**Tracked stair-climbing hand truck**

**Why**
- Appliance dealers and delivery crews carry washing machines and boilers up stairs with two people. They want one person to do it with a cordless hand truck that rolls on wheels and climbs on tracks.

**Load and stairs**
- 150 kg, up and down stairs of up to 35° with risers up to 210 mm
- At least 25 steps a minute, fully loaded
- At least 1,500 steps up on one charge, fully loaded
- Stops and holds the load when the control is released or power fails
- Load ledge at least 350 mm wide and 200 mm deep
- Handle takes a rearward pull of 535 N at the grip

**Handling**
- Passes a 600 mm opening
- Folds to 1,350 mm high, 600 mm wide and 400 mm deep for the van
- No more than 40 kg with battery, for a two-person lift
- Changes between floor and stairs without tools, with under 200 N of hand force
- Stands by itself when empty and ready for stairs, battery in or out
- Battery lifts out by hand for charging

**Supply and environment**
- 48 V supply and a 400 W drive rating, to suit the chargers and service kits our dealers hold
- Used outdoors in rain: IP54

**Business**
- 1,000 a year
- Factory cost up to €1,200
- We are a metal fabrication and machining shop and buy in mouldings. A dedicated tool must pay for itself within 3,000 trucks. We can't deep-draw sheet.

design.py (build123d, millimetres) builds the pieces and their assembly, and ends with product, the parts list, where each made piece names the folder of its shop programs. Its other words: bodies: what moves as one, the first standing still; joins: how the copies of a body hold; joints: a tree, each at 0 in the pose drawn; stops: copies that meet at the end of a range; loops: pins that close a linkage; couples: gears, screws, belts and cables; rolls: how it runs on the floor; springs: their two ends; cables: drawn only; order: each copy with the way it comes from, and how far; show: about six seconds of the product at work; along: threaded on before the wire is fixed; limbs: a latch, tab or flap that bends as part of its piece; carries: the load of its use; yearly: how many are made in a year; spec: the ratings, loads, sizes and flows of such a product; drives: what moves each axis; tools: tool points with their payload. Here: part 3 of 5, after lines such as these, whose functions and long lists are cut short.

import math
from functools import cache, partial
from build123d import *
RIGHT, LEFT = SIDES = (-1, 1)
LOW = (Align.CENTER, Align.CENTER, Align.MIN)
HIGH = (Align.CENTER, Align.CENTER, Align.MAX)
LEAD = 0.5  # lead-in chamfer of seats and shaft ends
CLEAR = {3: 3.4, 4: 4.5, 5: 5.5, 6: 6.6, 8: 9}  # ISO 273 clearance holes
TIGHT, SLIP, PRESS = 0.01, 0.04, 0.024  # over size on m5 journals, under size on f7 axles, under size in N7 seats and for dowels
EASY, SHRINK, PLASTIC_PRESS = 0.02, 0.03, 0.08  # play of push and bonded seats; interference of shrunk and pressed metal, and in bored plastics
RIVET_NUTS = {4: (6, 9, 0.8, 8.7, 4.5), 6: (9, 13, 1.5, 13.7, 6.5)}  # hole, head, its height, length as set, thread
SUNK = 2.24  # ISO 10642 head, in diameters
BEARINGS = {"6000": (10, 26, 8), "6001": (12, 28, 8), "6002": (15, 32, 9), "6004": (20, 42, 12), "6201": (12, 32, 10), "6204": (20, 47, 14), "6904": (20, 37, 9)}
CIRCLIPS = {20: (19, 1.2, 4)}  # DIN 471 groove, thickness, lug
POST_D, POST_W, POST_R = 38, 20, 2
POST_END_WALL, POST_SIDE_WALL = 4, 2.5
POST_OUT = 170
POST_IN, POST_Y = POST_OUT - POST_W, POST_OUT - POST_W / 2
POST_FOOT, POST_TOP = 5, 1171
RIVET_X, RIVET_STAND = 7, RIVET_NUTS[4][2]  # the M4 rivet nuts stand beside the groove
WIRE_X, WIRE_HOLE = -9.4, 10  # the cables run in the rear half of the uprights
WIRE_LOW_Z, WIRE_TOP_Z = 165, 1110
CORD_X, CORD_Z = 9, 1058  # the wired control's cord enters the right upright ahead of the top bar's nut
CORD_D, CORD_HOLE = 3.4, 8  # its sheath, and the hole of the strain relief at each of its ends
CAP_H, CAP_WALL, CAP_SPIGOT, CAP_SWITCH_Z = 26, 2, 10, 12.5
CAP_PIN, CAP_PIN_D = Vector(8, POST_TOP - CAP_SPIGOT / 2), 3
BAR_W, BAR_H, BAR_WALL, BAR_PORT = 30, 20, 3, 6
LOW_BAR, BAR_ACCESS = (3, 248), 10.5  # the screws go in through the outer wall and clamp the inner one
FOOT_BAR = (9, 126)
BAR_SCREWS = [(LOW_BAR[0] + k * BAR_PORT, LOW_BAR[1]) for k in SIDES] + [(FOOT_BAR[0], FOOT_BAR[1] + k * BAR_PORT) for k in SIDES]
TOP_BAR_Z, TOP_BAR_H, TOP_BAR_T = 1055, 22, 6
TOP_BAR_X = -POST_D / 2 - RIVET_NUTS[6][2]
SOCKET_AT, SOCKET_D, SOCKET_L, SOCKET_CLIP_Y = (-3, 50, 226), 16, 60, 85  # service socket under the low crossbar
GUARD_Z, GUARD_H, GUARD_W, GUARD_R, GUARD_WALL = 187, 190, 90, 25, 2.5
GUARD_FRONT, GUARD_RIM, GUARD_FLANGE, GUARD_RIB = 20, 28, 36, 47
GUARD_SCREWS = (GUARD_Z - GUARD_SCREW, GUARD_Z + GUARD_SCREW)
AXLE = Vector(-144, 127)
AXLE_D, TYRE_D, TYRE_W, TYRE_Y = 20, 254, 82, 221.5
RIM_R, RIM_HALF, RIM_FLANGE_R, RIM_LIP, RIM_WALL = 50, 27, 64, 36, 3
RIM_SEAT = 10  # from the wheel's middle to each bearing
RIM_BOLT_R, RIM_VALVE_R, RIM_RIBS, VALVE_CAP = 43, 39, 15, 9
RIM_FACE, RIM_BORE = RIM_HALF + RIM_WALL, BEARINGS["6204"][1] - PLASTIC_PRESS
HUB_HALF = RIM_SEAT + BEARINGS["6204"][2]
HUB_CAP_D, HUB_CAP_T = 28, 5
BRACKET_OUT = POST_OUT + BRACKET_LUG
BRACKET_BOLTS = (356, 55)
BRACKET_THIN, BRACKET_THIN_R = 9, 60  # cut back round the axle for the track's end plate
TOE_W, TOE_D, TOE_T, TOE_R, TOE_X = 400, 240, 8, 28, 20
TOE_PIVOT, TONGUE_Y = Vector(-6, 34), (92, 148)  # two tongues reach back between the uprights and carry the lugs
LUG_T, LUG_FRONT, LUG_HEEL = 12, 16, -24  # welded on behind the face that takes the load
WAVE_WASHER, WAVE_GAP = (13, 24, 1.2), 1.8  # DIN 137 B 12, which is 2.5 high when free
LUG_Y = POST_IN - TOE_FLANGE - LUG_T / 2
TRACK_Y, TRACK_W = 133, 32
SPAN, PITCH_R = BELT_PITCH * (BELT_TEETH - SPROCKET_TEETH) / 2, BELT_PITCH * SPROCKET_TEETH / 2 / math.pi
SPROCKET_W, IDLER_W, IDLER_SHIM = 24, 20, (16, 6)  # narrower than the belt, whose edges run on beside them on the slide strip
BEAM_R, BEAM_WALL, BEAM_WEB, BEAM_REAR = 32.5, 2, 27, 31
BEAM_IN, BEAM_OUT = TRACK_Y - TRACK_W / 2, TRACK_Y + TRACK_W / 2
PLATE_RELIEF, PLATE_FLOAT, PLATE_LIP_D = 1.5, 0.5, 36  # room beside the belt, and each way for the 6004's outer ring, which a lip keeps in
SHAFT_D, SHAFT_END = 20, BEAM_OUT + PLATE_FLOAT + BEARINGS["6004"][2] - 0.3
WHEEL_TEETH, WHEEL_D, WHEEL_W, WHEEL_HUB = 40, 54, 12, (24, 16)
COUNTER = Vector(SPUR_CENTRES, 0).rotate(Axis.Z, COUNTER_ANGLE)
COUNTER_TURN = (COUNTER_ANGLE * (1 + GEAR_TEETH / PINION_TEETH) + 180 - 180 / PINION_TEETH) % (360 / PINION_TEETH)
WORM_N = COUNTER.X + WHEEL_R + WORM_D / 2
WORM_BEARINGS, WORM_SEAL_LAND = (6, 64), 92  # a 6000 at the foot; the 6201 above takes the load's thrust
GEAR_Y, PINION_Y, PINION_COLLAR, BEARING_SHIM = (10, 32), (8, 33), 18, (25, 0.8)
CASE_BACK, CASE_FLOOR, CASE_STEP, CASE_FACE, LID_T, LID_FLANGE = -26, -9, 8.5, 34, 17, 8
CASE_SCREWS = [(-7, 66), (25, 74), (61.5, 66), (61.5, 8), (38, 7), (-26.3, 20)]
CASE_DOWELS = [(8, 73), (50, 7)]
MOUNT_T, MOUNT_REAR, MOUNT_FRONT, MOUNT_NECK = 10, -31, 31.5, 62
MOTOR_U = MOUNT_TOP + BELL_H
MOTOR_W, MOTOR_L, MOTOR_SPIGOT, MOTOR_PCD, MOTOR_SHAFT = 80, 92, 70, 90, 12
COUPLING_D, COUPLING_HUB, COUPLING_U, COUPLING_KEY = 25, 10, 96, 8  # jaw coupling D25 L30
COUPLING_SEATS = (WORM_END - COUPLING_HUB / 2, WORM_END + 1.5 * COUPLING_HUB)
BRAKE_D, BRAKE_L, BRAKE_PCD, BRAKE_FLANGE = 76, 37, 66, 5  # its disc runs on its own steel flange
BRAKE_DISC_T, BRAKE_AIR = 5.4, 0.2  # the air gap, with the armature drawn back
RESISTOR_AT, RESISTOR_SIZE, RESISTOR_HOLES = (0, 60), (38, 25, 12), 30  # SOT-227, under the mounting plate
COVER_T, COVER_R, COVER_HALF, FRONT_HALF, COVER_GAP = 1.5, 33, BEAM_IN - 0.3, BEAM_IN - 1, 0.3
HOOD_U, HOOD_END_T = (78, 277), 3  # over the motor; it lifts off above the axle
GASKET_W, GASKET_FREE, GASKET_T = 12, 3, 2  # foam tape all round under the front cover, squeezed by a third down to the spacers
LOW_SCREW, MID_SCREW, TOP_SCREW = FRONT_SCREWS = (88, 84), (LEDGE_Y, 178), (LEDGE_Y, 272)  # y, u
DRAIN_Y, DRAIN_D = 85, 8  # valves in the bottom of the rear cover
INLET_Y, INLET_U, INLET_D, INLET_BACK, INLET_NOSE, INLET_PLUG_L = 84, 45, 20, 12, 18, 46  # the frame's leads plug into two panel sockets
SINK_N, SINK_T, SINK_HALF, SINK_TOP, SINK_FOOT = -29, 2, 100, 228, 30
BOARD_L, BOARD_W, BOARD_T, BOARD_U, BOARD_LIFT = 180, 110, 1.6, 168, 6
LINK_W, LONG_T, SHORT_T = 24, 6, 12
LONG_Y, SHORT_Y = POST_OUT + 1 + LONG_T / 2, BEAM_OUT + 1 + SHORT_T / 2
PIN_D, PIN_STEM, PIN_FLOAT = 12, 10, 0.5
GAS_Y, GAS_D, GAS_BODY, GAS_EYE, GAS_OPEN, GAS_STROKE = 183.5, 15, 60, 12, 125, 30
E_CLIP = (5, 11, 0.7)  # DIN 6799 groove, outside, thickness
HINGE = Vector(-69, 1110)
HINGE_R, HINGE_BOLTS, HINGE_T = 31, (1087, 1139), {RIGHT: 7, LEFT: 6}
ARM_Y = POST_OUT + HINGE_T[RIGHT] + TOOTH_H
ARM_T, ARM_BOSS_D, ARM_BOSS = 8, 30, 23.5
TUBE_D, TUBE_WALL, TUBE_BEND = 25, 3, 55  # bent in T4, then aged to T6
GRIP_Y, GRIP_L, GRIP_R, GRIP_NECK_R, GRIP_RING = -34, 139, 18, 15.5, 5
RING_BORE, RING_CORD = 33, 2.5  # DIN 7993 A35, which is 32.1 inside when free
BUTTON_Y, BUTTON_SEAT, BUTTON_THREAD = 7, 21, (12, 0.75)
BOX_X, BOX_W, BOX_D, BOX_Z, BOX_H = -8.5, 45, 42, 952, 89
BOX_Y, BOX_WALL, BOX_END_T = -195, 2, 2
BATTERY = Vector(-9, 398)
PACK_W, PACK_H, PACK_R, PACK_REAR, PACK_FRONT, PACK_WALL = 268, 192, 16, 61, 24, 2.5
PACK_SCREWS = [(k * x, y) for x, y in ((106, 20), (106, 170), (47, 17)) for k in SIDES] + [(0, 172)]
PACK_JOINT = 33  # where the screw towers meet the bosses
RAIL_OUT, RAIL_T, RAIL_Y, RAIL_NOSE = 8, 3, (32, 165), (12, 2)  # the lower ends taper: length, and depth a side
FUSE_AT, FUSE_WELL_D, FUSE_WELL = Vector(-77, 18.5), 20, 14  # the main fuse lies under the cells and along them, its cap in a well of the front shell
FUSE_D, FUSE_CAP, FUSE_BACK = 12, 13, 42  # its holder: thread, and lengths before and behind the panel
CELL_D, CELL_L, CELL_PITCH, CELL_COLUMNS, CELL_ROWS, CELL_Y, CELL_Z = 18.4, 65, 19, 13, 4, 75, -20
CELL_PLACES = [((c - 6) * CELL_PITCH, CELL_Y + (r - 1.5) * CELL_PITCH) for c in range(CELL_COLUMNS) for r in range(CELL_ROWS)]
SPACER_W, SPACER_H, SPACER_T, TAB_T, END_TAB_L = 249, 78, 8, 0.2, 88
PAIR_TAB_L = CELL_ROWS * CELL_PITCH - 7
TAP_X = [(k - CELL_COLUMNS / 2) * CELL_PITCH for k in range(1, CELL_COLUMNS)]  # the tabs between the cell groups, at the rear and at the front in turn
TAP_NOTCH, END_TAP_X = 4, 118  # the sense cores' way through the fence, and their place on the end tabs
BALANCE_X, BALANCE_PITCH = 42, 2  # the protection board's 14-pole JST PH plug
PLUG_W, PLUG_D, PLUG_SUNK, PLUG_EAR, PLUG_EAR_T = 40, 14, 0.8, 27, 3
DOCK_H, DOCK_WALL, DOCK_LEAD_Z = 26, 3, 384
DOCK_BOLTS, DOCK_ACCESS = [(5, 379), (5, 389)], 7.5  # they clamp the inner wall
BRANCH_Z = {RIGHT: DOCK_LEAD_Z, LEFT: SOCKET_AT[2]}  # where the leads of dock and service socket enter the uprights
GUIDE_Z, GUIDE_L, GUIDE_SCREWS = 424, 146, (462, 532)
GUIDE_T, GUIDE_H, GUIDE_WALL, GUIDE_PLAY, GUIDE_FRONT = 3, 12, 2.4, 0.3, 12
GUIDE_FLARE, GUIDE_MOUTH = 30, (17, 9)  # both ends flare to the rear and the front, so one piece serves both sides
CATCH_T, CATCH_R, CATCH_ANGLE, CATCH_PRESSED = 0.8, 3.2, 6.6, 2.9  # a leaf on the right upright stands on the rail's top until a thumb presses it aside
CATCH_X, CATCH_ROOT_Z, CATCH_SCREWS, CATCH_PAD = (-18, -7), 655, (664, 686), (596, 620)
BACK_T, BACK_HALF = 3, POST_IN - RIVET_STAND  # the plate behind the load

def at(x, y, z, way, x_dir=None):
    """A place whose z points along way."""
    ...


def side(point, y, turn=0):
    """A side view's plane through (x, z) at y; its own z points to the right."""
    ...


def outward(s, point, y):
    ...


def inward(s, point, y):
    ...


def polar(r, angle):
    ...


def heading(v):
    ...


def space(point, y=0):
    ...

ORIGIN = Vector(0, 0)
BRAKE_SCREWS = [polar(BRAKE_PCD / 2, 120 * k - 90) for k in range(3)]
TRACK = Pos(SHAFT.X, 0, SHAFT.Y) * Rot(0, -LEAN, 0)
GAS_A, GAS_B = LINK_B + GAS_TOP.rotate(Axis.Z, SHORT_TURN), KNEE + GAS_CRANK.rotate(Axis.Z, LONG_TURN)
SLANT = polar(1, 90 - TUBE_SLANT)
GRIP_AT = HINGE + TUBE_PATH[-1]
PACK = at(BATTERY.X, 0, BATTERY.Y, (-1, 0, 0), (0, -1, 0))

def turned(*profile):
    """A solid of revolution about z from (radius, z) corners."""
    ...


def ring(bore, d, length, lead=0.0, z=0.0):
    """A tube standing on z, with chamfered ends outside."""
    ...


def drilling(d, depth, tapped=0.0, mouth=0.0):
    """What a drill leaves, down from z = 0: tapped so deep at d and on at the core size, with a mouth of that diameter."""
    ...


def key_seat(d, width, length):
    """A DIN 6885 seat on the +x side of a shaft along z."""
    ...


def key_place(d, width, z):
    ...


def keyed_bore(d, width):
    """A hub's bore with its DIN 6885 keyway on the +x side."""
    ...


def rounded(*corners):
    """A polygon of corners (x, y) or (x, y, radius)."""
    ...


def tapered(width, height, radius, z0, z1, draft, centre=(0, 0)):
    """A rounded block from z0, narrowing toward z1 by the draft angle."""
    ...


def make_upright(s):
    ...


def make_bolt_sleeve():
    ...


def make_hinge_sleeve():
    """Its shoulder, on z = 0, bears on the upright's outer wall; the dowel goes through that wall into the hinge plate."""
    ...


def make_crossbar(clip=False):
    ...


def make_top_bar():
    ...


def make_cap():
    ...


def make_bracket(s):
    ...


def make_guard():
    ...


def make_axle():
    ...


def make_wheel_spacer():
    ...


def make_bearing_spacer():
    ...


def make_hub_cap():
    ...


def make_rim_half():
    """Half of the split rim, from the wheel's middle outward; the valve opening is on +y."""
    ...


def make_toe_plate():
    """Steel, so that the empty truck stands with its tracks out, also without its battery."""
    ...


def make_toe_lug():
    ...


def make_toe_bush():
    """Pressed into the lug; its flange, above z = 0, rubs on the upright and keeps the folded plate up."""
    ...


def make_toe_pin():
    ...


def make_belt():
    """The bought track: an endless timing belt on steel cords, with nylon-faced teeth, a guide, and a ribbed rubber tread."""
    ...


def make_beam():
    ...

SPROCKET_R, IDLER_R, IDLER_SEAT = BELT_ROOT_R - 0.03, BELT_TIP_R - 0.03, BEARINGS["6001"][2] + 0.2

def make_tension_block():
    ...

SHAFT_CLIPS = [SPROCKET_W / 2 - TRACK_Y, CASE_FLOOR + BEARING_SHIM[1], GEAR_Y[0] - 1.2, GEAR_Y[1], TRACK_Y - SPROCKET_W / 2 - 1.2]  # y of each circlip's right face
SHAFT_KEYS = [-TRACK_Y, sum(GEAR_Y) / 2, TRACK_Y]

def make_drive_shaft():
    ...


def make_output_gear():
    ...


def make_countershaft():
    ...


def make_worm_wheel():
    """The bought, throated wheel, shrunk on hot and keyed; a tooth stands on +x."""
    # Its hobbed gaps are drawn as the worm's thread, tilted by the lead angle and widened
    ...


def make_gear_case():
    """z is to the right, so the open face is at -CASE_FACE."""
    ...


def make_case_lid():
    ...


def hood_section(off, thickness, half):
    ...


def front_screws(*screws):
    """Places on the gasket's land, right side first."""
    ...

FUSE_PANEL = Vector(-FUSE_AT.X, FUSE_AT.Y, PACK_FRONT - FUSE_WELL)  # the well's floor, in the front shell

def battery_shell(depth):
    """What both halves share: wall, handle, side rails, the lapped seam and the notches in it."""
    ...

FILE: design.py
def make_battery_front():
    """Its own z runs forward, so x is reversed; towers carry the screws to the rear shell, and a fence holds the cells."""
    floor, well, hole = PACK_FRONT - PACK_WALL, FUSE_WELL_D / 2, FUSE_D / 2 + 0.1
    with BuildPart() as shell:
        add(mirror(battery_shell(PACK_FRONT), Plane.YZ, mode=Mode.PRIVATE))
        with Locations(*PACK_SCREWS):
            add(turned((0, -PACK_JOINT), (5.4, -PACK_JOINT), (6, floor + 1), (0, floor + 1)))
            add(turned((0, -PACK_JOINT), (1.9, -PACK_JOINT), (1.9, 2.5 - PACK_JOINT), (3.55, 2.5 - PACK_JOINT), (4.15, PACK_FRONT), (0, PACK_FRONT)), mode=Mode.SUBTRACT)
        with Locations(FUSE_PANEL):
            add(turned((0, -PACK_WALL), (well + 2, -PACK_WALL), (well + 2.3, FUSE_WELL - 1), (0, FUSE_WELL - 1)))
            add(turned((0, -PACK_WALL), (hole, -PACK_WALL), (hole, 0), (well, 0), (well + 0.3, FUSE_WELL), (0, FUSE_WELL)), mode=Mode.SUBTRACT)
        with BuildPart() as fence:
            add(tapered(SPACER_W + 3.8, SPACER_H + 3.8, 4, floor + 1, floor - 9, 1, (0, CELL_Y)))
            add(tapered(SPACER_W + 0.4, SPACER_H + 0.4, 2, floor - 9, floor + 1, 1, (0, CELL_Y)), mode=Mode.SUBTRACT)
            add(tapered(14, 2 * SPACER_H, 1, floor - 9, floor + 1, 1, (-CELL_PLACES[0][0] - 0.3, CELL_Y)), mode=Mode.SUBTRACT)  # for the minus tab
            for x in TAP_X[1::2]:  # for the front tabs' sense cores
                add(tapered(TAP_NOTCH, 2 * TAP_NOTCH, 1, floor - 9, floor + 1, 1, (-x, CELL_Y + SPACER_H / 2)), mode=Mode.SUBTRACT)
    return shell.part


DOCK_WINDOW = (PLUG_D + 2.6, PLUG_W + 2.6, 2 * DOCK_WALL + 0.2)
DOCK_HOLES = [(outward(s, (x, z - BATTERY.Y), POST_IN), CLEAR[4]) for x, z in DOCK_BOLTS for s in SIDES] + [(outward(RIGHT, (WIRE_X, DOCK_LEAD_Z - BATTERY.Y), POST_IN), WIRE_HOLE + 2.5)]
PLUG_SCREWS = [Pos(BATTERY.X, k * PLUG_EAR, 0) for k in SIDES]


def dock_moulding():
    """A ribbed tray, open below, under the battery; its top is z = 0."""
    with BuildPart() as dock:
        add(tapered(POST_D, 2 * POST_IN, 2.5, -DOCK_H, 0, 0.6))
        fillet(dock.faces().sort_by(Axis.Z)[-1].edges(), 1.5)
        add(tapered(POST_D - 2 * DOCK_WALL, 2 * (POST_IN - DOCK_WALL), 1, -DOCK_H, -DOCK_WALL, 0.6), mode=Mode.SUBTRACT)
        for y in (-100, -40, 40, 100):
            add(tapered(POST_D - 3, 1.8, 0.4, -1, -9, 1, (0, y)))
        with Locations((BATTERY.X, 0, 0)):
            Box(*DOCK_WINDOW, mode=Mode.SUBTRACT)
    return dock.part


def make_dock():
    with BuildPart() as dock:
        add(dock_moulding())
        for place, d in DOCK_HOLES:
            with Locations(place):
                Cylinder(d / 2, 3 * DOCK_WALL, mode=Mode.SUBTRACT)
        with Locations(*PLUG_SCREWS):
            add(drilling(CLEAR[3], DOCK_WALL + 1, mouth=SUNK * 3), mode=Mode.SUBTRACT)
    return dock.part


def guide_lane(more=0.0):
    """The way of the battery's rail, with its flared mouths, made wider by so much a side; y runs along it."""
    half, end, (rear, front) = RAIL_T + GUIDE_PLAY + more, GUIDE_L / 2, GUIDE_MOUTH
    flank = lambda k, mouth: [(BATTERY.X + k * (half + mouth * far), k * y) for y, far in ((-end, 1), (GUIDE_FLARE - end, 0), (end - GUIDE_FLARE, 0), (end, 1))]
    return rounded(*flank(1, front), *flank(-1, rear))


GUIDE_HOLES = [(RIVET_X, z - GUIDE_Z - GUIDE_L / 2) for z in GUIDE_SCREWS]


def make_battery_guide():
    """A channel on a foot; z = 0 is its back, and its floor falls away into each mouth."""
    end = GUIDE_L / 2
    with BuildPart() as guide:
        with BuildSketch():
            add(guide_lane(GUIDE_WALL))
            with Locations((GUIDE_FRONT, 0)):
                Rectangle(GUIDE_FRONT - BATTERY.X, GUIDE_L, align=(Align.MAX, Align.CENTER))
        extrude(amount=GUIDE_T)
        with BuildSketch(Plane.XY.offset(GUIDE_T)):
            add(guide_lane(GUIDE_WALL))
            add(guide_lane(), mode=Mode.SUBTRACT)
        extrude(amount=GUIDE_H - GUIDE_T, taper=0.6)
        with BuildPart(mode=Mode.SUBTRACT):
            with BuildSketch(Plane.YZ):
                for k in SIDES:
                    Polygon(*[(k * end, GUIDE_T), (k * (end - GUIDE_FLARE), GUIDE_T), (k * end, GUIDE_T / 2)][::k], align=None)
            extrude(amount=POST_D, both=True)
            extrude(guide_lane(), amount=GUIDE_H, dir=(0, 0, 1), mode=Mode.INTERSECT)
        with Locations(*GUIDE_HOLES):
            Cylinder(CLEAR[4] / 2, GUIDE_T, align=LOW, mode=Mode.SUBTRACT)
    return guide.part


CATCH_Y, CATCH_TIP_Z = RIVET_STAND - POST_IN, BATTERY.Y + RAIL_Y[1] + 0.6


def catch_outline():
    """Seen from the side: the root with its screws, the leaf, and the thumb pad."""
    (rear, front), (low, high), reach, foot, top = CATCH_X, CATCH_PAD, RIVET_X + 7, CATCH_SCREWS[0] - 5, CATCH_SCREWS[1] + 6
    with BuildSketch() as outline:
        add(rounded((rear, CATCH_TIP_Z, 1), (front, CATCH_TIP_Z, 1), (front, low, 3), (reach, low, 6), (reach, high, 6), (front, high, 3), (front, foot, 2), (reach, foot, 3), (reach, top, 3), (rear, top, 3)))
        with Locations(*[(RIVET_X, z) for z in CATCH_SCREWS]):
            Circle(CLEAR[4] / 2, mode=Mode.SUBTRACT)
    return outline.sketch

def make_battery_catch():
    """In the truck's frame. The pack's rail pushes the leaf aside on its way down; its tip then springs over the rail's top."""
    t, y, z, tip = CATCH_T, CATCH_Y, CATCH_ROOT_Z, Vector(CATCH_Y, CATCH_ROOT_Z) + polar(100, CATCH_ANGLE - 90)
    with BuildPart() as catch:
        with BuildSketch(Plane.YZ):
            add(rounded((y, z + 50), (y, z, CATCH_R + t), (tip.X, tip.Y), (tip.X + t, tip.Y), (y + t, z, CATCH_R), (y + t, z + 50)))
        extrude(amount=2 * POST_D, both=True)
        with BuildSketch(Plane.XZ):
            add(catch_outline())
        extrude(amount=POST_OUT, mode=Mode.INTERSECT)
    return catch.part


BACK_WINDOW = (66, 90, 80)  # from the middle, width, height


def make_back_plate():
    t, front, half = BACK_T, POST_D / 2, BACK_HALF
    with BuildPart() as plate:
        with BuildSketch():
            add(rounded((-front, -half), (front, -half, 2 * t), (front, half, 2 * t), (-front, half), (-front, half - t), (front - t, half - t, t), (front - t, t - half, t), (-front, t - half)))
        extrude(amount=GUIDE_L / 2, both=True)
        with BuildSketch(Plane.YZ), Locations((BACK_WINDOW[0], 0), (-BACK_WINDOW[0], 0)):
            RectangleRounded(*BACK_WINDOW[1:], 12)
        extrude(amount=POST_D, mode=Mode.SUBTRACT)
        with Locations(*[side(p, 0) for p in GUIDE_HOLES]):
            Cylinder(CLEAR[4] / 2, 2 * half, mode=Mode.SUBTRACT)
    return plate.part


# Standard parts

def hex_socket(across, depth):
    with BuildPart() as socket:
        with BuildSketch():
            RegularPolygon(across / 2, 6, major_radius=False)
        extrude(amount=-depth)
    return socket.part


@cache
def make_screw(standard, d, length):
    r, tip = d / 2, min(0.12 * d, 0.6)
    if standard == "ISO4762":
        head, top = {4: 3.5, 5: 4.25, 6: 5, 8: 6.5}[d], d
        upper, key = [(r, 0), (head, 0), (head, 0.9 * d), (0.9 * head, d)], {4: 3, 5: 4, 6: 5, 8: 6}[d]
    elif standard == "ISO7380":
        head, top = {3: 2.85, 4: 3.8, 5: 4.75, 6: 5.25, 8: 7}[d], 0.55 * d
        upper, key = [(r, 0), (head, 0), (head, 0.15 * top), (0.9 * head, 0.4 * top), (0.7 * head, 0.76 * top), (0.44 * head, top)], {3: 2, 4: 2.5, 5: 3, 6: 3.9, 8: 5}[d]
    elif standard == "ISO10642":
        head, top = SUNK * r, 0
        upper, key = [(r, r - head), (head, 0)], {3: 2, 4: 2.5, 5: 3, 6: 4, 8: 5}[d]
    elif standard == "TAPPING":
        top, tip = 0.83 * d, 0.4 * d
        upper, key = [(r, 0), (0.94 * d, 0), (0.94 * d, 0.48 * d), (0.63 * d, top)], 0.6 * d
    else:
        top, upper, key = 0, [(r, 0)], d / 2
    with BuildPart() as screw:
        add(turned((0, -length), (r - tip, -length), (r, tip * (2 if standard == "TAPPING" else 1) - length), *upper, (0, top)))
        with Locations((0, 0, top)):
            add(hex_socket(key, 0.35 * d), mode=Mode.SUBTRACT)
    return screw.part


def make_nut(d, across, height, collar=0.0):
    with BuildPart() as nut:
        with BuildSketch():
            RegularPolygon(across / 2, 6, major_radius=False)
        extrude(amount=height)
        if collar:
            with Locations((0, 0, height)):
                Cone(0.47 * across, 0.4 * across, collar, align=LOW)
        Cylinder(d / 2, 3 * height + 3 * collar, mode=Mode.SUBTRACT)
    return nut.part


def make_lock_nut(d):
    return make_nut(d, *{3: (5.5, 2.4, 1.6), 4: (7, 3.2, 1.8), 5: (8, 4.7, 1.5), 6: (10, 5.2, 1.8), 8: (13, 6.8, 2.4)}[d])


def make_bearing(name, part):
    bore, d, w = BEARINGS[name]
    split_d = bore + 0.32 * (d - bore)
    return ring(bore, split_d, w) if part == "inner" else ring(split_d + 0.2, d, w, 0.3)


def make_key(width, length):
    with BuildPart() as key:
        with BuildSketch():
            SlotOverall(length, width)
        extrude(amount=width)
    return key.part


def make_circlip(d):
    groove, t, lug = CIRCLIPS[d]
    with BuildPart() as clip:
        with BuildSketch():
            with Locations((0, 0.5)):
                Circle(groove / 2 + 2)
            with Locations((0, -groove / 2)):
                Rectangle(11, 2 * lug)
            Circle(groove / 2 + lug, mode=Mode.INTERSECT)
            Circle(groove / 2, mode=Mode.SUBTRACT)
            Rectangle(3.4, d, align=(Align.CENTER, Align.MAX), mode=Mode.SUBTRACT)
        extrude(amount=t)
    return clip.part


def make_seal(bore, d):
    r, big = bore / 2, d / 2 + 0.1  # the rubber jacket is over size
    return turned((r + 0.6, 0), (big, 0), (big, 6.3), (big - 0.4, 7), (big - 1.6, 7), (big - 1.6, 1.6), (r + 2, 1.6), (r + 2, 6), (r + 0.6, 6), (r, 5), (r + 0.6, 3))


def make_bush(length):
    r, outer = PIN_D / 2, (PIN_D + 2 + SHRINK) / 2
    return turned((r + 0.4, 0), (r + 0.7, 0), (outer, 0.3), (outer, length - 0.3), (r + 0.7, length), (r + 0.4, length), (r, length - 0.4), (r, 0.4))


def make_wave_washer():
    """Two waves, as they stand in their gap."""
    bore, d, t = WAVE_WASHER
    rise, reach = WAVE_GAP - t, (bore + d) / 4
    with BuildPart() as washer:
        with BuildSketch(Plane.XZ):
            with BuildLine():
                for z in (0, t):
                    Polyline((-d / 2, z), (-reach + 2, z), (-2, z + rise), (2, z + rise), (reach - 2, z), (d / 2, z))
                for k in SIDES:
                    Line((k * d / 2, 0), (k * d / 2, t))
            make_face()
        extrude(amount=d / 2, both=True)
        add(ring(bore, d, WAVE_GAP), mode=Mode.INTERSECT)
    return washer.part


def make_flanged_bush():
    outer = (AXLE_D + 3 + SHRINK) / 2
    return turned((10, 1.5), (15, 1.5), (15, 0), (outer, 0), (outer, -9.4), (11.2, -10), (10, -10))


def make_rivet_nut(d):
    # As set, but without the collar that folds up behind the wall
    hole, head, high, length, thread = RIVET_NUTS[d]
    r, neck = hole / 2, 0.6 * d
    return turned((neck, high), (head / 2, high), (head / 2, 0), (r, 0), (r, 0.4 - length), (r - 0.4, -length), (d / 2, -length), (d / 2, thread - length), (neck, thread - length))


def make_e_clip():
    groove, outside, t = E_CLIP
    with BuildPart() as clip:
        with BuildSketch():
            Circle(outside / 2)
            Circle(groove / 2, mode=Mode.SUBTRACT)
            Rectangle(0.82 * groove, outside, align=(Align.CENTER, Align.MIN), mode=Mode.SUBTRACT)
        extrude(amount=t)
    return clip.part


def make_spring_pin():
    with BuildPart() as pin:
        add(ring(CAP_PIN_D - 1.2, CAP_PIN_D, POST_W, 0.3, -POST_W))
        Box(0.36, CAP_PIN_D, POST_W, align=(Align.CENTER, Align.MAX, Align.MAX), mode=Mode.SUBTRACT)
    return pin.part


def make_grommet(hole, bore, panel):
    r, flange = hole / 2, hole / 2 + 1.2
    return turned((bore / 2, 1.2), (flange, 1.2), (flange, 0), (r, 0), (r, -panel), (flange - 0.6, -panel), (flange - 0.6, -panel - 1), (bore / 2, -panel - 1))


def make_strain_relief():
    """Shut on its cord, with its head on z = 0. The step inside that kinks and grips the sheath is left out."""
    r, head, length = CORD_HOLE / 2 - 0.05, CORD_HOLE / 2 + 1.5, 7
    with BuildPart() as bushing:
        add(turned((CORD_D / 2, 2), (head - LEAD, 2), (head, 2 - LEAD), (head, 0), (r, 0), (r, -length), (CORD_D / 2, -length)))
        with BuildSketch(Plane.XZ):  # snap wedges
            Polygon((r - 0.4, -POST_SIDE_WALL), (r + 0.55, -POST_SIDE_WALL - 0.1), (r - 0.4, LEAD - length), align=None)
            mirror(about=Plane.YZ)
        extrude(amount=1.2, both=True)
    return bushing.part


def make_grip_ring():
    with BuildPart() as cord:
        with BuildSketch(Plane.XZ), Locations(((RING_BORE + RING_CORD) / 2, 0)):
            Circle(RING_CORD / 2)
        revolve(axis=Axis.Z, revolution_arc=348)
    return cord.part


def make_vent():
    return turned((0, -4), (2.5, -4), (2.5, 0), (4.5, 0), (4.5, 2.2), (3.7, 3), (0, 3))


def make_drain_valve():
    """A grommet whose mouth is a flat duckbill; its slit is drawn shut."""
    with BuildPart() as valve:
        add(make_grommet(DRAIN_D, 4, COVER_T))
        with BuildSketch(Plane.XY.offset(1.2)):
            Circle(3.2)
        with BuildSketch(Plane.XY.offset(5)):
            Ellipse(3.2, 0.6)
        loft()
    return valve.part


def make_cover_gasket():
    """Foam tape at its free thickness: over the mounting plate's nose, up both rails and across the header, punched for the spacers."""
    half, low, high = BEAM_IN - LEAD, HOOD_U[0], HOOD_U[1] + HOOD_END_T
    with BuildPart() as gasket:
        with BuildSketch(Plane.YZ.offset(COVER_R)), Locations((0, (low + high) / 2)):
            Rectangle(2 * half, high - low)
            Rectangle(2 * (half - GASKET_W), high - low - 2 * GASKET_W, mode=Mode.SUBTRACT)
        extrude(amount=GASKET_FREE)
        with Locations((COVER_R, 0, low)):
            Box(2 * GASKET_FREE, 2 * MOUNT_NECK, GASKET_W, align=LOW, mode=Mode.SUBTRACT)
        with BuildSketch(Plane.XY.offset(low)):
            add(hood_section(0, GASKET_FREE, MOUNT_NECK))
        extrude(amount=GASKET_W, dir=(0, 0, 1))
        with Locations(*front_screws(*FRONT_SCREWS)):
            Cylinder(3.5, GASKET_FREE, align=LOW, mode=Mode.SUBTRACT)
    return gasket.part


def make_inlet():
    """A keyed circular panel socket; z = 0 is the panel's outside, and its pins are left out."""
    r, nose = INLET_D / 2, INLET_NOSE / 2
    return turned((0, -INLET_BACK), (r - 2, -INLET_BACK), (r - 2, -8), (r, -8), (r, 0), (r + 3.5, 0), (r + 3.5, 3), (nose, 3), (nose, 13), (0, 13))


def make_inlet_plug():
    nose = INLET_NOSE / 2
    return turned((nose, 4), (12.5, 4), (12.5, 18), (10, 18), (10, INLET_PLUG_L - 8), (7, INLET_PLUG_L), (0, INLET_PLUG_L), (0, 13), (nose, 13))


# Bought units

def make_tyre():
    bead, r, half = RIM_R, TYRE_D / 2, TYRE_W / 2
    middle, tall = (r + bead) / 2, (r - bead) / 2
    corner = 0.96 * tall
    with BuildPart() as tyre:
        with BuildSketch(Plane.XZ):
            with Locations((middle, 0)):
                RectangleRounded(2 * tall, TYRE_W, corner)
            with Locations((bead + 8, 0)):
                Rectangle(16, 2 * RIM_HALF)
                Rectangle(20, 2 * RIM_HALF - 26, mode=Mode.SUBTRACT)
            with Locations((middle, 0)):
                RectangleRounded(2 * tall - 13, TYRE_W - 9, corner - 6.5, mode=Mode.SUBTRACT)
            for k in SIDES:
                Polygon((0, k * RIM_HALF), (RIM_FLANGE_R - 4, k * RIM_HALF), (RIM_FLANGE_R, k * (RIM_HALF + 4)), (RIM_FLANGE_R, k * half), (0, k * half), align=None, mode=Mode.SUBTRACT)
                for turn in (2, 17, 32, 47):  # tread grooves
                    with Locations(Vector(r - corner, k * (half - corner)) + polar(corner, k * turn)):
                        Rectangle(4, 2, rotation=k * turn, mode=Mode.SUBTRACT)
        revolve(axis=Axis.Z)
    return tyre.part


def make_inner_tube():
    middle, tall, wide = (TYRE_D / 2 + RIM_R) / 2, (TYRE_D / 2 - RIM_R) / 2 - 6.8, TYRE_W - 9.6
    with BuildPart() as tube:
        with BuildSketch(Plane.XZ), Locations((middle, 0)):
            RectangleRounded(2 * tall, wide, tall - 1)
            RectangleRounded(2 * tall - 3, wide - 3, tall - 2.5, mode=Mode.SUBTRACT)
        revolve(axis=Axis.Z)
        with Locations(at(0, RIM_VALVE_R - 3, 0, (0, 1, 0))):
            Cylinder(3.8, middle - tall - RIM_VALVE_R + 4, align=LOW)
        with Locations((0, RIM_VALVE_R, 0)):  # the bent Schrader valve; its cap stands clear of the rim's face
            add(turned((0, -3), (4, -3), (4, TYRE_W / 2 - VALVE_CAP), (4.8, TYRE_W / 2 - VALVE_CAP), (4.8, TYRE_W / 2 - 1), (3.8, TYRE_W / 2), (0, TYRE_W / 2)))
    return tube.part


def gas_eye(x, way):
    with BuildPart() as eye:
        with BuildSketch(), Locations((x, 0)):
            Circle(GAS_EYE / 2)
            with Locations((way * GAS_EYE / 2, 0)):
                Rectangle(GAS_EYE, 8)
            Circle(3.05, mode=Mode.SUBTRACT)
        extrude(amount=3, both=True)
    return eye.part


def make_gas_tube():
    with BuildPart() as tube:
        with Locations(at(GAS_EYE - 1, 0, 0, (1, 0, 0))):
            add(turned((0, 0), (GAS_D / 2 - 2, 0), (GAS_D / 2, 2), (GAS_D / 2, GAS_BODY - 1.5), (GAS_D / 2 - 1.5, GAS_BODY), (3.05, GAS_BODY), (3.05, 5), (0, 5)))
        add(gas_eye(0, 1))
    return tube.part


def make_gas_rod():
    with BuildPart() as rod:
        with Locations(at(1 - GAS_EYE, 0, 0, (-1, 0, 0))):
            Cylinder(3, GAS_OPEN - GAS_STROKE - 2 * GAS_EYE - 4, align=LOW)
        add(gas_eye(0, -1))
    return rod.part


def make_clamping_lever():
    with BuildPart() as lever:
        for x, z, w, h in ((0, 22, 15, 13), (24, 27, 12, 10), (52, 33, 13, 9), (76, 38, 15, 11)):
            with BuildSketch(Plane((x, 0, z), x_dir=(0, 1, 0), z_dir=(1, 0, 0))):
                Ellipse(w / 2, h / 2)
        loft()
        fillet(lever.edges().group_by(Axis.X)[-1], 3)
        add(turned((0, 0), (8, 0), (8, 5.5), (11, 5.5), (9.8, 29.5), (8.3, 31), (0, 31)))
        Cylinder(5, 19, align=LOW, mode=Mode.SUBTRACT)
    return lever.part


def make_motor():
    """Flange face on z = 0, with the shaft toward -z."""
    with BuildPart() as motor:
        with BuildSketch():
            RectangleRounded(MOTOR_W, MOTOR_W, 6)
        extrude(amount=8)
        with BuildSketch(Plane.XY.offset(8)):
            Rectangle(MOTOR_W - 1, MOTOR_W - 1)
            Circle(MOTOR_W / 2 + 0.4, mode=Mode.INTERSECT)
        extrude(amount=MOTOR_L - 8)
        Cylinder(MOTOR_SPIGOT / 2 - 0.02, 3, align=HIGH)
        add(turned((0, -3), (6.1, -3), (6.1, 14), (21, 14), (21, MOTOR_L - 14), (5.1, MOTOR_L - 14), (5.1, MOTOR_L), (0, MOTOR_L)), mode=Mode.SUBTRACT)
        with PolarLocations(MOTOR_PCD / 2, 4, start_angle=45):
            Cylinder(CLEAR[5] / 2, 8, align=LOW, mode=Mode.SUBTRACT)
        with Locations((0, 0, MOTOR_L)), Locations(*BRAKE_SCREWS):
            Cylinder(2, 11, align=HIGH, mode=Mode.SUBTRACT)
    return motor.part


MOTOR_KEY_Z, BRAKE_KEY_Z = COUPLING_SEATS[1] - MOTOR_U, MOTOR_L + BRAKE_FLANGE + 7


def make_motor_rotor():
    r = (MOTOR_SHAFT - EASY) / 2
    with BuildPart() as rotor:
        add(turned((0, -19), (r - LEAD, -19), (r, LEAD - 19), (r, 14.1), (20.5, 14.1), (20.5, MOTOR_L - 14.1), (5, MOTOR_L - 14.1), (5, BRAKE_KEY_Z + 8), (0, BRAKE_KEY_Z + 8)))
        with Locations((0, 0, MOTOR_KEY_Z)):
            add(key_seat(MOTOR_SHAFT, 4, COUPLING_KEY), mode=Mode.SUBTRACT)
        with Locations((5, 0, BRAKE_KEY_Z)):
            Box(2.4, 3, 10)  # the brake hub's key
    return rotor.part


def coupling_jaws(turn):
    """Two opposite jaws, each an eighth of a turn wide."""
    with BuildSketch() as jaws:
        with PolarLocations(0, 2, start_angle=turn):
            Polygon(ORIGIN, polar(COUPLING_D, -22.5), polar(COUPLING_D, 22.5), align=None)
        Circle(COUPLING_D / 2, mode=Mode.INTERSECT)
        Circle(MOTOR_SHAFT / 2 + 0.5, mode=Mode.SUBTRACT)
    return jaws.sketch


def make_coupling_hub():
    """The keyway is on +x, the set screw on -x, and the jaws stand on top."""
    with BuildPart() as hub:
        add(ring(0, COUPLING_D, COUPLING_HUB, LEAD))
        with BuildSketch():
            add(keyed_bore(MOTOR_SHAFT, 4))
        extrude(amount=COUPLING_HUB, mode=Mode.SUBTRACT)
        with BuildSketch(Plane.XY.offset(COUPLING_HUB - 1)):
            add(coupling_jaws(45))
        extrude(amount=COUPLING_HUB)
        with Locations(at(0, 0, COUPLING_HUB / 2, (-1, 0, 0))):
            Cylinder(2, COUPLING_D, align=LOW, mode=Mode.SUBTRACT)  # M4 set screw
    return hub.part


def make_coupling_spider():
    with BuildPart() as spider:
        with BuildSketch():
            Circle(COUPLING_D / 2 - 0.3)
            for turn in (45, 135):
                add(coupling_jaws(turn), mode=Mode.SUBTRACT)
        extrude(amount=COUPLING_HUB)
    return spider.part


def make_resistor():
    """Its base is on z = 0."""
    length, width, high = RESISTOR_SIZE
    with BuildPart() as resistor:
        with BuildSketch():
            RectangleRounded(length, width, 3)
            with GridLocations(RESISTOR_HOLES, 1, 2, 1):
                Circle(CLEAR[4] / 2, mode=Mode.SUBTRACT)
        extrude(amount=2)
        Box(RESISTOR_HOLES - 9, width, high, align=LOW)
    return resistor.part


def make_brake():
    """Coil body and armature, standing on three sleeves over the disc and the flange that it rubs on."""
    r, armature = BRAKE_D / 2, BRAKE_FLANGE + BRAKE_DISC_T + BRAKE_AIR
    with BuildPart() as brake:
        add(ring(19, BRAKE_D, BRAKE_FLANGE))
        add(turned((9.5, armature), (r - 0.5, armature), (r - 0.5, armature + 4), (r, armature + 4), (r, BRAKE_L - 0.8), (r - 0.8, BRAKE_L), (24, BRAKE_L), (24, BRAKE_L - 0.8), (9.5, BRAKE_L - 0.8)))
        with Locations(*BRAKE_SCREWS):
            Cylinder(3.5, armature + 1, align=LOW)
            Cylinder(2.15, BRAKE_L, align=LOW, mode=Mode.SUBTRACT)
    return brake.part


def make_brake_disc():
    with BuildPart() as disc:
        add(turned((5, BRAKE_AIR / 2), (28.5, BRAKE_AIR / 2), (28.5, BRAKE_DISC_T + BRAKE_AIR / 2), (9, BRAKE_DISC_T + BRAKE_AIR / 2), (9, 14), (5, 14)))
        Box(6.4, 3, 14, align=(Align.MIN, Align.CENTER, Align.MIN), mode=Mode.SUBTRACT)
    return disc.part


ROCKERS = {"small": (21, 15, 19.2, 13, 12.5), "large": (31, 25, 28.5, 22, 17)}  # rim, cut-out, depth


def make_rocker_housing(size):
    length, width, cut_l, cut_w, depth = ROCKERS[size]
    with BuildPart() as housing:
        Box(length, width, 2, align=LOW)
        with BuildSketch():
            RectangleRounded(cut_l - 0.2, cut_w - 0.2, 0.9)
        extrude(amount=-depth)
        with BuildSketch(Plane.XZ):  # snap wedges
            Polygon((cut_l / 2 - 0.2, -2.5), (cut_l / 2 + 0.5, -3.1), (cut_l / 2 - 0.2, -8), align=None)
            mirror(about=Plane.YZ)
        extrude(amount=0.22 * cut_w, both=True)
        with Locations((0, 0, -4)):
            Box(cut_l - 2.3, cut_w - 1.8, 6, align=LOW, mode=Mode.SUBTRACT)
        with Locations(*[(6 * k, 0, -depth) for k in range(-(size == "large"), 2)]):
            Box(0.8, 4.8, 6, align=HIGH)
    return housing.part


def make_rocker(size):
    _, _, cut_l, cut_w, _ = ROCKERS[size]
    r = cut_l / 2 - 1.3
    with BuildPart() as rocker:
        with BuildSketch(Plane.XZ):
            Polygon((-r, -4), (r, -4), (r, 5), (0, 2.6), (-r, 2.3), align=None)
        extrude(amount=cut_w / 2 - 0.95, both=True)
    return rocker.part


def make_button_body():
    with BuildPart() as body:
        add(turned((0, -15), (5, -15), (5, -11), (6, -11), (6, 0), (7, 0), (7, 1), (6.4, 1.6), (4.6, 1.6), (4.6, -3), (0, -3)))
        with Locations(*[(3 * k, 0, -15) for k in (-1, 0, 1)]):
            Box(0.5, 2.2, 4, align=HIGH)
    return body.part


def make_button():
    return turned((0, -1.5), (4.55, -1.5), (4.55, 4), (3.2, 5.4), (0, 6))


def make_cell():
    r = CELL_D / 2
    return turned((0, 0), (r - 0.4, 0), (r, 0.5), (r, CELL_L - 1.7), (r - 0.4, CELL_L - 1.2), (3.3, CELL_L - 1.2), (3.3, CELL_L), (0, CELL_L))


def make_cell_spacer():
    with BuildPart() as spacer:
        with BuildSketch():
            with Locations((0, CELL_Y)):
                RectangleRounded(SPACER_W, SPACER_H, 3)
            with Locations(*CELL_PLACES):
                Circle(CELL_D / 2 + 0.2, mode=Mode.SUBTRACT)
        extrude(amount=SPACER_T)
    return spacer.part


def make_cell_tab(columns):
    with BuildPart() as tab:
        Box(columns * CELL_PITCH - 7, PAIR_TAB_L if columns > 1 else END_TAB_L, TAB_T, align=LOW)
    return tab.part


def make_block(length, width, height):
    with BuildPart() as block:
        Box(length, width, height, align=LOW)
    return block.part


def make_protection_board():
    with BuildPart() as board:
        Box(120, 34, 1.6, align=LOW)
        with Locations((-20, 0, 1.6)):
            Box(70, 30, 5, align=LOW)  # MOSFETs under their heat spreader
        with Locations((BALANCE_X, 0, 1.6)):
            Box(30, 6, 7, align=LOW)  # balance plug
    return board.part


def make_wall_insert(width, across, depth, blades=False):
    """A block whose two flanges take the case's wall between them; z = 0 is the wall's outside."""
    with BuildPart() as insert:
        Box(width, across, depth, align=HIGH)
        with Locations((0, 0, -PACK_WALL - 0.25)):
            Box(width + 4, across + 3, 1.5, align=HIGH)
        Box(width + 2, across + 2, 0.8, align=LOW)
        if blades:
            with Locations((-10, 0, 0), (10, 0, 0)):
                Box(1.5, 8.2, 24, mode=Mode.SUBTRACT)
    return insert.part


def make_dock_plug():
    with BuildPart() as plug:
        Box(PLUG_W, PLUG_D - 2, 16, align=HIGH)
        with BuildSketch(Plane.XY.offset(PLUG_SUNK - DOCK_WALL)):
            RectangleRounded(2 * PLUG_EAR + 10, PLUG_D - 2, 3)
            with Locations((-PLUG_EAR, 0), (PLUG_EAR, 0)):
                Circle(CLEAR[3] / 2, mode=Mode.SUBTRACT)
        extrude(amount=-PLUG_EAR_T)
        with Locations((-10, 0, 0), (10, 0, 0)):
            Box(1.5, 8, 11, align=LOW)
    return plug.part


def make_round_insert(d, head, proud, depth):
    r = d / 2
    return turned((0, -depth), (r - 1, -depth), (r - 1, -6), (r + 1.5, -6), (r + 1.5, -PACK_WALL - 0.25), (r, -PACK_WALL - 0.25), (r, 0), (head / 2, 0), (head / 2, proud), (0, proud))


def make_fuse_holder():
    """z = 0 is the panel's outside: a slotted screw cap before it; thread, barrel, side tab and end tab behind."""
    r = FUSE_D / 2
    with BuildPart() as holder:
        add(turned((0, 6 - FUSE_BACK), (r - 1, 6 - FUSE_BACK), (r - 1, -12), (r, -12), (r, 0), (r + 2.5, 0), (r + 2.5, 3), (r + 1, 3), (r + 1, FUSE_CAP - 1), (r, FUSE_CAP), (0, FUSE_CAP)))
        with Locations((0, 0, FUSE_CAP)):
            Box(FUSE_D + 2, 1.5, 2, align=HIGH, mode=Mode.SUBTRACT)
        with Locations((0, 0, -FUSE_BACK)):
            Box(0.8, 6.3, 7, align=LOW)
        with Locations((0, 1 - r, -28)):
            Box(4.8, 0.8, 8, align=LOW)
    return holder.part


def make_service_socket():
    r = SOCKET_D / 2
    return turned((0, 3), (r - 3.5, 3), (r - 3.5, 0), (r + 0.5, 0), (r + 0.5, 10), (r, 10), (r, SOCKET_L - 10), (r - 4, SOCKET_L), (0, SOCKET_L))


def make_p_clip():
    """z runs along the socket; the tail lies on the crossbar's underside."""
    r, top, reach = SOCKET_D / 2, LOW_BAR[1] - BAR_H / 2 - SOCKET_AT[2], LOW_BAR[0] + BAR_PORT + 5 - SOCKET_AT[0]
    with BuildPart() as clip:
        with BuildSketch():
            Circle(r + 1.5)
            Polygon((-1, r), (2, r), (2, top - 2), (reach + 4, top - 2), (reach + 4, top), (-1, top), align=None)
            Circle(r, mode=Mode.SUBTRACT)
        extrude(amount=5, both=True)
        with Locations(at(reach, top, 0, (0, 1, 0))):
            Cylinder(CLEAR[3] / 2, 6, mode=Mode.SUBTRACT)
    return clip.part


PLUG_SQUEEZE = 0.3  # of the rubber plugs, a side


def make_handle_plug():
    r, stem = TUBE_D / 2, TUBE_D / 2 - TUBE_WALL + PLUG_SQUEEZE
    return turned((3, -1.5), (r, -1.5), (r, 0), (stem, 0), (stem, 5.5), (stem - 1, 6.5), (stem - 2.5, 6.5), (stem - 2.5, 0), (3, 0))


def make_foot_plug():
    length, width = POST_D - 2 * (POST_END_WALL - PLUG_SQUEEZE), POST_W - 2 * (POST_SIDE_WALL - PLUG_SQUEEZE)
    with BuildPart() as plug:
        with BuildSketch():
            RectangleRounded(POST_D - 1, POST_W - 1, POST_R)
        extrude(amount=-POST_FOOT)
        with BuildSketch():
            RectangleRounded(length, width, 1.3)
            RectangleRounded(length - 6, width - 6, 1, mode=Mode.SUBTRACT)
        extrude(amount=10)
    return plug.part


# Assembly

def on_side(s, point, y):
    return side(point, s * y)


def wheel_place(s, k):
    """A wheel's middle, with z toward k and the valve up."""
    return at(AXLE.X, s * TYRE_Y, AXLE.Y, (0, k, 0), (-k, 0, 0))


def beam_face(s, k):
    """A face of a beam, on the idler's axis."""
    return TRACK * at(0, s * TRACK_Y + k * TRACK_W / 2, SPAN, (0, k, 0), (-k, 0, 0))


def strip_place(s):
    return TRACK * at(-BEAM_WEB, s * TRACK_Y, 0, (-1, 0, 0), (0, -1, 0))


def arm_place(s):
    return at(HINGE.X, s * ARM_Y, HINGE.Y, (0, s, 0), space(SLANT))


def grip_place(k):
    return at(GRIP_AT.X, GRIP_Y, GRIP_AT.Y, (0, 0, k), (0, 1, 0))


def cap_switch_place(s):
    return at(CAP_SWITCH_Z * math.tan(math.radians(0.7)) - POST_D / 2, s * POST_Y, POST_TOP + CAP_SWITCH_Z, space(polar(1, 179.3)), space(polar(1, 89.3)))


def in_pack_wall(x, y):
    return PACK * at(x, y, 0, (0, 1 if y else -1, 0), (1, 0, 0))


def cell_place(x, y):
    """Neighbouring columns face opposite ways."""
    return PACK * (at(x, y, CELL_Z + CELL_L, (0, 0, -1)) if round(x / CELL_PITCH) % 2 else Pos(x, y, CELL_Z))


WASHER_T = {4: 0.8, 5: 1, 6: 1.6, 10: 2}  # ISO 7089
RIM_BOLTS = [Pos(0, 0, RIM_FACE + WASHER_T[5]) * Pos(polar(RIM_BOLT_R, 72 * k - 90)) for k in range(5)]
LONG_IN, LONG_OUT, SHORT_IN, SHORT_OUT = LONG_Y - LONG_T / 2, LONG_Y + LONG_T / 2, SHORT_Y - SHORT_T / 2, SHORT_Y + SHORT_T / 2
GAS_TURN = heading(GAS_B - GAS_A)
DOCK_INSIDE = POST_IN - DOCK_WALL - 0.2
OUTPUT, COUNTERSHAFT = TRACK * side(ORIGIN, 0), TRACK * side(COUNTER, 0, COUNTER_TURN)
MOTOR_AXIS = TRACK * Pos(WORM_N, 0, 0)
WORM = MOTOR_AXIS * Rot(0, 0, 180)
COUPLING_HUBS = [WORM * Pos(0, 0, COUPLING_U), WORM * Pos(0, 0, COUPLING_U + 3 * COUPLING_HUB) * Rot(180, 0, 0)]
INLETS = [TRACK * at(COVER_R, s * INLET_Y, INLET_U, (1, 0, 0)) for s in SIDES]
BOARD = TRACK * at(SINK_N + SINK_T + BOARD_LIFT, 0, BOARD_U, (1, 0, 0), (0, 1, 0))
ROD, HANDLE = side(HINGE, 0, heading(SLANT)), Pos(*space(HINGE))
LEVER_Y, LEVER_TURN = ARM_Y + ARM_BOSS + WASHER_T[10], -76
BUTTON = at(GRIP_AT.X, BUTTON_Y, GRIP_AT.Y - BUTTON_SEAT, (0, 0, -1))
BOX = Pos(BOX_X, BOX_Y, BOX_Z)
BOX_SWITCH = BOX * at(0, -BOX_D / 2, BOX_H / 2, (0, -1, 0), (0, 0, 1))
PACK_FLOOR, PAD_T, PROTECTION_Y = PACK_WALL - PACK_FRONT, 1.3, 140
TAB_COLUMNS = [(c, c + 1) for first in (0, 1) for c in range(first, CELL_COLUMNS - 1, 2)] + [(CELL_COLUMNS - 1,), (0,)]  # rear, front, plus and minus end
TAB_PLACES = [PACK * Pos((sum(c) / len(c) - 6) * CELL_PITCH, CELL_Y, CELL_Z + CELL_L if c[0] % 2 == 0 and c != (0,) else CELL_Z - TAB_T) for c in TAB_COLUMNS]
WHEEL_BEARINGS = [wheel_place(s, k) * Pos(0, 0, RIM_SEAT) for s in SIDES for k in (-s, s)]
IDLER_BEARINGS = [beam_face(s, k) * Pos(0, 0, (IDLER_W - TRACK_W) / 2 - IDLER_SEAT) for s in SIDES for k in SIDES]
SHAFT_BEARINGS = [TRACK * outward(s, ORIGIN, BEAM_OUT + PLATE_FLOAT) for s in SIDES]
OUTPUT_BEARINGS = [TRACK * outward(s, ORIGIN, y) for s, y in ((RIGHT, -CASE_FLOOR), (LEFT, CASE_FACE))]
COUNTER_BEARINGS = [TRACK * outward(s, COUNTER, y) for s, y in ((RIGHT, -CASE_FLOOR), (LEFT, CASE_FACE))]
WORM_FOOT, WORM_HEAD = [MOTOR_AXIS * Pos(0, 0, u) for u in WORM_BEARINGS]
FUSE_HOLDER = PACK * Rot(0, 180, 0) * Pos(FUSE_PANEL)

if __name__ == "__main__":
    cap_screw, button_screw, sunk_screw, set_screw, tapping_screw = [partial(make_screw, name) for name in ("ISO4762", "ISO7380", "ISO10642", "ISO4026", "TAPPING")]
    nut = {d: make_lock_nut(d) for d in (3, 4, 5, 6, 8)}
    rivet_nut = {d: make_rivet_nut(d) for d in RIVET_NUTS}
    washer = {4: ring(4.3, 9, WASHER_T[4]), 5: ring(5.3, 10, WASHER_T[5]), 6: ring(6.4, 12, WASHER_T[6]), 10: ring(10.5, 20, WASHER_T[10])}
    inner, outer = [{name: make_bearing(name, part) for name in BEARINGS} for part in ("inner", "outer")]
    dowel = turned((0, 0), (1.6, 0), (2, 0.4), (2, 13.6), (1.6, 14), (0, 14))
    small_housing, small_rocker = make_rocker_housing("small"), make_rocker("small")
    cap, guard, guide, rim_half, tyre, tube, lug = make_cap(), make_guard(), make_battery_guide(), make_rim_half(), make_tyre(), make_inner_tube(), make_toe_lug()
    belt, beam, block, cell, grommet = make_belt(), make_beam(), make_tension_block(), make_cell(), make_grommet(WIRE_HOLE, 7, POST_SIDE_WALL)

    assembly = Compound(children=[
        Pos(0, -POST_Y, 0) * make_upright(RIGHT),  # Right upright-1
        Pos(0, POST_Y, 0) * make_upright(LEFT),  # Left upright-1
        side(LOW_BAR, 0) * make_crossbar(clip=True),  # Low crossbar-1
        side(FOOT_BAR, 0, 90) * make_crossbar(),  # Foot crossbar-1
        *[outward(s, p, POST_IN + POST_SIDE_WALL) * cap_screw(6, 16) for s in SIDES for p in BAR_SCREWS],  # Crossbar screw
        *[inward(s, (0, z), POST_OUT - POST_SIDE_WALL) * make_bolt_sleeve() for s in SIDES for z in BRACKET_BOLTS + HINGE_BOLTS * (s == LEFT)],  # Bolt sleeve
        *[outward(RIGHT, (0, z), POST_OUT - POST_SIDE_WALL) * make_hinge_sleeve() for z in HINGE_BOLTS],  # Hinge sleeve
        *[at(-POST_D / 2, s * POST_Y, TOP_BAR_Z, (-1, 0, 0)) * rivet_nut[6] for s in SIDES],  # Top bar nut

        at(TOP_BAR_X - TOP_BAR_T / 2, 0, TOP_BAR_Z, (-1, 0, 0), (0, 1, 0)) * make_top_bar(),  # Top bar-1
        *[at(TOP_BAR_X - TOP_BAR_T, s * POST_Y, TOP_BAR_Z, (-1, 0, 0)) * washer[6] for s in SIDES],  # Top bar washer
        *[at(TOP_BAR_X - TOP_BAR_T - WASHER_T[6], s * POST_Y, TOP_BAR_Z, (-1, 0, 0)) * button_screw(6, 25) for s in SIDES],  # Top bar screw
        *[Pos(0, s * POST_Y, POST_TOP) * cap for s in SIDES],  # Cap
        *[outward(s, CAP_PIN, POST_OUT) * make_spring_pin() for s in SIDES],  # Cap pin
        *[cap_switch_place(s) * small_housing for s in SIDES],  # Cap switch
        *[cap_switch_place(s) * small_rocker for s in SIDES],  # Cap rocker
        *[Pos(0, s * POST_Y, POST_FOOT) * make_foot_plug() for s in SIDES],  # Foot plug
        *[inward(s, (WIRE_X, WIRE_LOW_Z), POST_IN) * grommet for s in SIDES],  # Low grommet
        inward(LEFT, (WIRE_X, WIRE_TOP_Z), POST_IN) * grommet,  # Top grommet-1
        outward(RIGHT, (CORD_X, CORD_Z), POST_OUT) * make_strain_relief(),  # Cord grommet-1
        *[inward(s, (WIRE_X, BRANCH_Z[s]), POST_IN) * grommet for s in SIDES],  # Branch grommet
        at(*SOCKET_AT, (0, 1, 0)) * make_service_socket(),  # Service socket-1
        side(SOCKET_AT[::2], SOCKET_CLIP_Y) * make_p_clip(),  # Socket clip-1
        at(LOW_BAR[0] + BAR_PORT + 5, SOCKET_CLIP_Y, LOW_BAR[1] - BAR_H / 2 - 2, (0, 0, -1)) * button_screw(3, 6),  # Clip screw-1
        on_side(RIGHT, AXLE, BRACKET_OUT) * make_bracket(RIGHT),  # Right bracket-1
        on_side(LEFT, AXLE, BRACKET_OUT) * make_bracket(LEFT),  # Left bracket-1
        *[place * button_screw(8, 35) for s in SIDES for place in (outward(s, (0, BRACKET_BOLTS[0]), BRACKET_OUT), inward(s, (0, BRACKET_BOLTS[1]), POST_IN))],  # Bracket bolt
        *[place * nut[8] for s in SIDES for place in (inward(s, (0, BRACKET_BOLTS[0]), POST_IN), outward(s, (0, BRACKET_BOLTS[1]), BRACKET_OUT))],  # Bracket nut
        *[outward(s, (RIVET_X, z), POST_OUT) * rivet_nut[4] for s in SIDES for z in GUARD_SCREWS],  # Guard nut
        *[at(GUARD_FRONT, s * (POST_OUT + RIVET_STAND - 0.17), GUARD_Z, (1, 0, 0), (0, s, 0)) * guard for s in SIDES],  # Guard
        *[outward(s, (RIVET_X, z), POST_OUT + RIVET_STAND + GUARD_WALL + 0.05) * button_screw(4, 12) for s in SIDES for z in GUARD_SCREWS],  # Guard screw
        Pos(0, 0, BATTERY.Y) * make_dock(),  # Dock-1
        at(BATTERY.X, 0, BATTERY.Y - PLUG_SUNK, (0, 0, 1), (0, 1, 0)) * make_dock_plug(),  # Dock plug-1
        *[Pos(0, 0, BATTERY.Y) * place * sunk_screw(3, 10) for place in PLUG_SCREWS],  # Plug screw
        *[place * at(0, 0, BATTERY.Y - DOCK_WALL - PLUG_EAR_T, (0, 0, -1)) * nut[3] for place in PLUG_SCREWS],  # Plug nut
        *[outward(s, p, POST_IN + POST_SIDE_WALL) * cap_screw(4, 12) for s in SIDES for p in DOCK_BOLTS],  # Dock bolt
        *[inward(s, p, DOCK_INSIDE) * washer[4] for s in SIDES for p in DOCK_BOLTS],  # Dock washer
        *[inward(s, p, DOCK_INSIDE - WASHER_T[4]) * nut[4] for s in SIDES for p in DOCK_BOLTS],  # Dock nut
        *[inward(s, (RIVET_X, z), POST_IN) * rivet_nut[4] for s in SIDES for z in GUIDE_SCREWS],  # Guide nut
        Pos(0, 0, GUIDE_Z + GUIDE_L / 2) * make_back_plate(),  # Back plate-1
        *[inward(s, (0, GUIDE_Z + GUIDE_L / 2), BACK_HALF - BACK_T) * guide for s in SIDES],  # Battery guide
        *[inward(s, (RIVET_X, z), BACK_HALF - BACK_T - GUIDE_T) * button_screw(4, 16) for s in SIDES for z in GUIDE_SCREWS],  # Guide screw
        *[inward(RIGHT, (RIVET_X, z), POST_IN) * rivet_nut[4] for z in CATCH_SCREWS],  # Catch nut
        Pos(0, 0, 0) * make_battery_catch(),  # Battery catch-1
        *[inward(RIGHT, (RIVET_X, z), -CATCH_Y - CATCH_T) * button_screw(4, 10) for z in CATCH_SCREWS],  # Catch screw

        side(AXLE, 0) * make_axle(),  # Axle-1
        *[at(AXLE.X, s * (BRACKET_OUT - BRACKET_THIN / 2), AXLE.Y - (AXLE_D - SLIP) / 2 - 12, (0, 0, -1)) * set_screw(5, 12) for s in SIDES],  # Axle set screw
        *[outward(s, AXLE, BRACKET_OUT) * make_wheel_spacer() for s in SIDES],  # Wheel spacer
        *[outward(s, AXLE, TYRE_Y - RIM_SEAT) * make_bearing_spacer() for s in SIDES],  # Bearing spacer
        *[place * inner["6204"] for place in WHEEL_BEARINGS],  # Wheel bearing inner
        *[place * outer["6204"] for place in WHEEL_BEARINGS],  # Wheel bearing outer
        *[wheel_place(s, k) * rim_half for s in SIDES for k in (-s, s)],  # Rim half
        *[wheel_place(s, s) * tyre for s in SIDES],  # Tyre
        *[wheel_place(s, s) * tube for s in SIDES],  # Inner tube
        *[wheel_place(s, k) * place * Pos(0, 0, -WASHER_T[5]) * washer[5] for s in SIDES for k in (s, -s) for place in RIM_BOLTS],  # Rim washer
        *[wheel_place(s, s) * place * cap_screw(5, 70) for s in SIDES for place in RIM_BOLTS],  # Rim bolt
        *[wheel_place(s, -s) * place * nut[5] for s in SIDES for place in RIM_BOLTS],  # Rim nut
        *[outward(s, AXLE, TYRE_Y + HUB_HALF) * make_hub_cap() for s in SIDES],  # Hub cap
        *[outward(s, AXLE, TYRE_Y + HUB_HALF + HUB_CAP_T) * sunk_screw(8, 20) for s in SIDES],  # Hub screw

        Pos(TOE_X, 0, 0) * make_toe_plate(),  # Toe plate-1
        *[on_side(s, TOE_PIVOT, LUG_Y) * lug for s in SIDES],  # Toe lug
        *[outward(s, TOE_PIVOT, LUG_Y + LUG_T / 2) * make_toe_bush() for s in SIDES],  # Toe bush
        *[inward(s, TOE_PIVOT, POST_IN) * make_toe_pin() for s in SIDES],  # Toe pin
        *[inward(s, TOE_PIVOT, LUG_Y - LUG_T / 2) * make_wave_washer() for s in SIDES],  # Wave washer
        *[outward(s, TOE_PIVOT, POST_OUT) * washer[6] for s in SIDES],  # Toe pin washer
        *[outward(s, TOE_PIVOT, POST_OUT + WASHER_T[6]) * button_screw(6, 12) for s in SIDES],  # Toe pin screw

        OUTPUT * make_gear_case(),  # Gear case-1
        TRACK * side(ORIGIN, CASE_FACE) * make_case_lid(),  # Case lid-1
        *[TRACK * outward(LEFT, p, CASE_FACE + LID_FLANGE) * cap_screw(4, 16) for p in CASE_SCREWS],  # Lid screw
        *[TRACK * outward(LEFT, p, CASE_FACE - 7) * dowel for p in CASE_DOWELS],  # Lid dowel
        OUTPUT * make_drive_shaft(),  # Drive shaft-1
        *[OUTPUT * key_place(SHAFT_D, 6, -y) * make_key(6, 20) for y in SHAFT_KEYS],  # Shaft key
        *[TRACK * outward(LEFT, ORIGIN, y) * make_circlip(SHAFT_D) for y in SHAFT_CLIPS],  # Shaft circlip
        *[place * ring(SHAFT_D + 0.1, *BEARING_SHIM, z=-BEARING_SHIM[1]) for place in OUTPUT_BEARINGS],  # Bearing shim
        TRACK * side(ORIGIN, GEAR_Y[1]) * make_output_gear(),  # Output gear-1
        *[place * inner["6904"] for place in OUTPUT_BEARINGS],  # Output bearing inner
        *[place * outer["6904"] for place in OUTPUT_BEARINGS],  # Output bearing outer
        *[TRACK * inward(s, ORIGIN, y - 0.5) * make_seal(SHAFT_D, 35) for s, y in ((RIGHT, -CASE_BACK), (LEFT, CASE_FACE + LID_T))],  # Output seal
        COUNTERSHAFT * make_countershaft(),  # Countershaft-1
        COUNTERSHAFT * key_place(15, 5, 1) * make_key(5, 12),  # Wheel key-1
        COUNTERSHAFT * make_worm_wheel(),  # Worm wheel-1
        COUNTERSHAFT * ring(15, 20, 1, z=WHEEL_HUB[1] / 2),  # Wheel shim-1
        *[place * inner["6002"] for place in COUNTER_BEARINGS],  # Counter bearing inner
        *[place * outer["6002"] for place in COUNTER_BEARINGS],  # Counter bearing outer
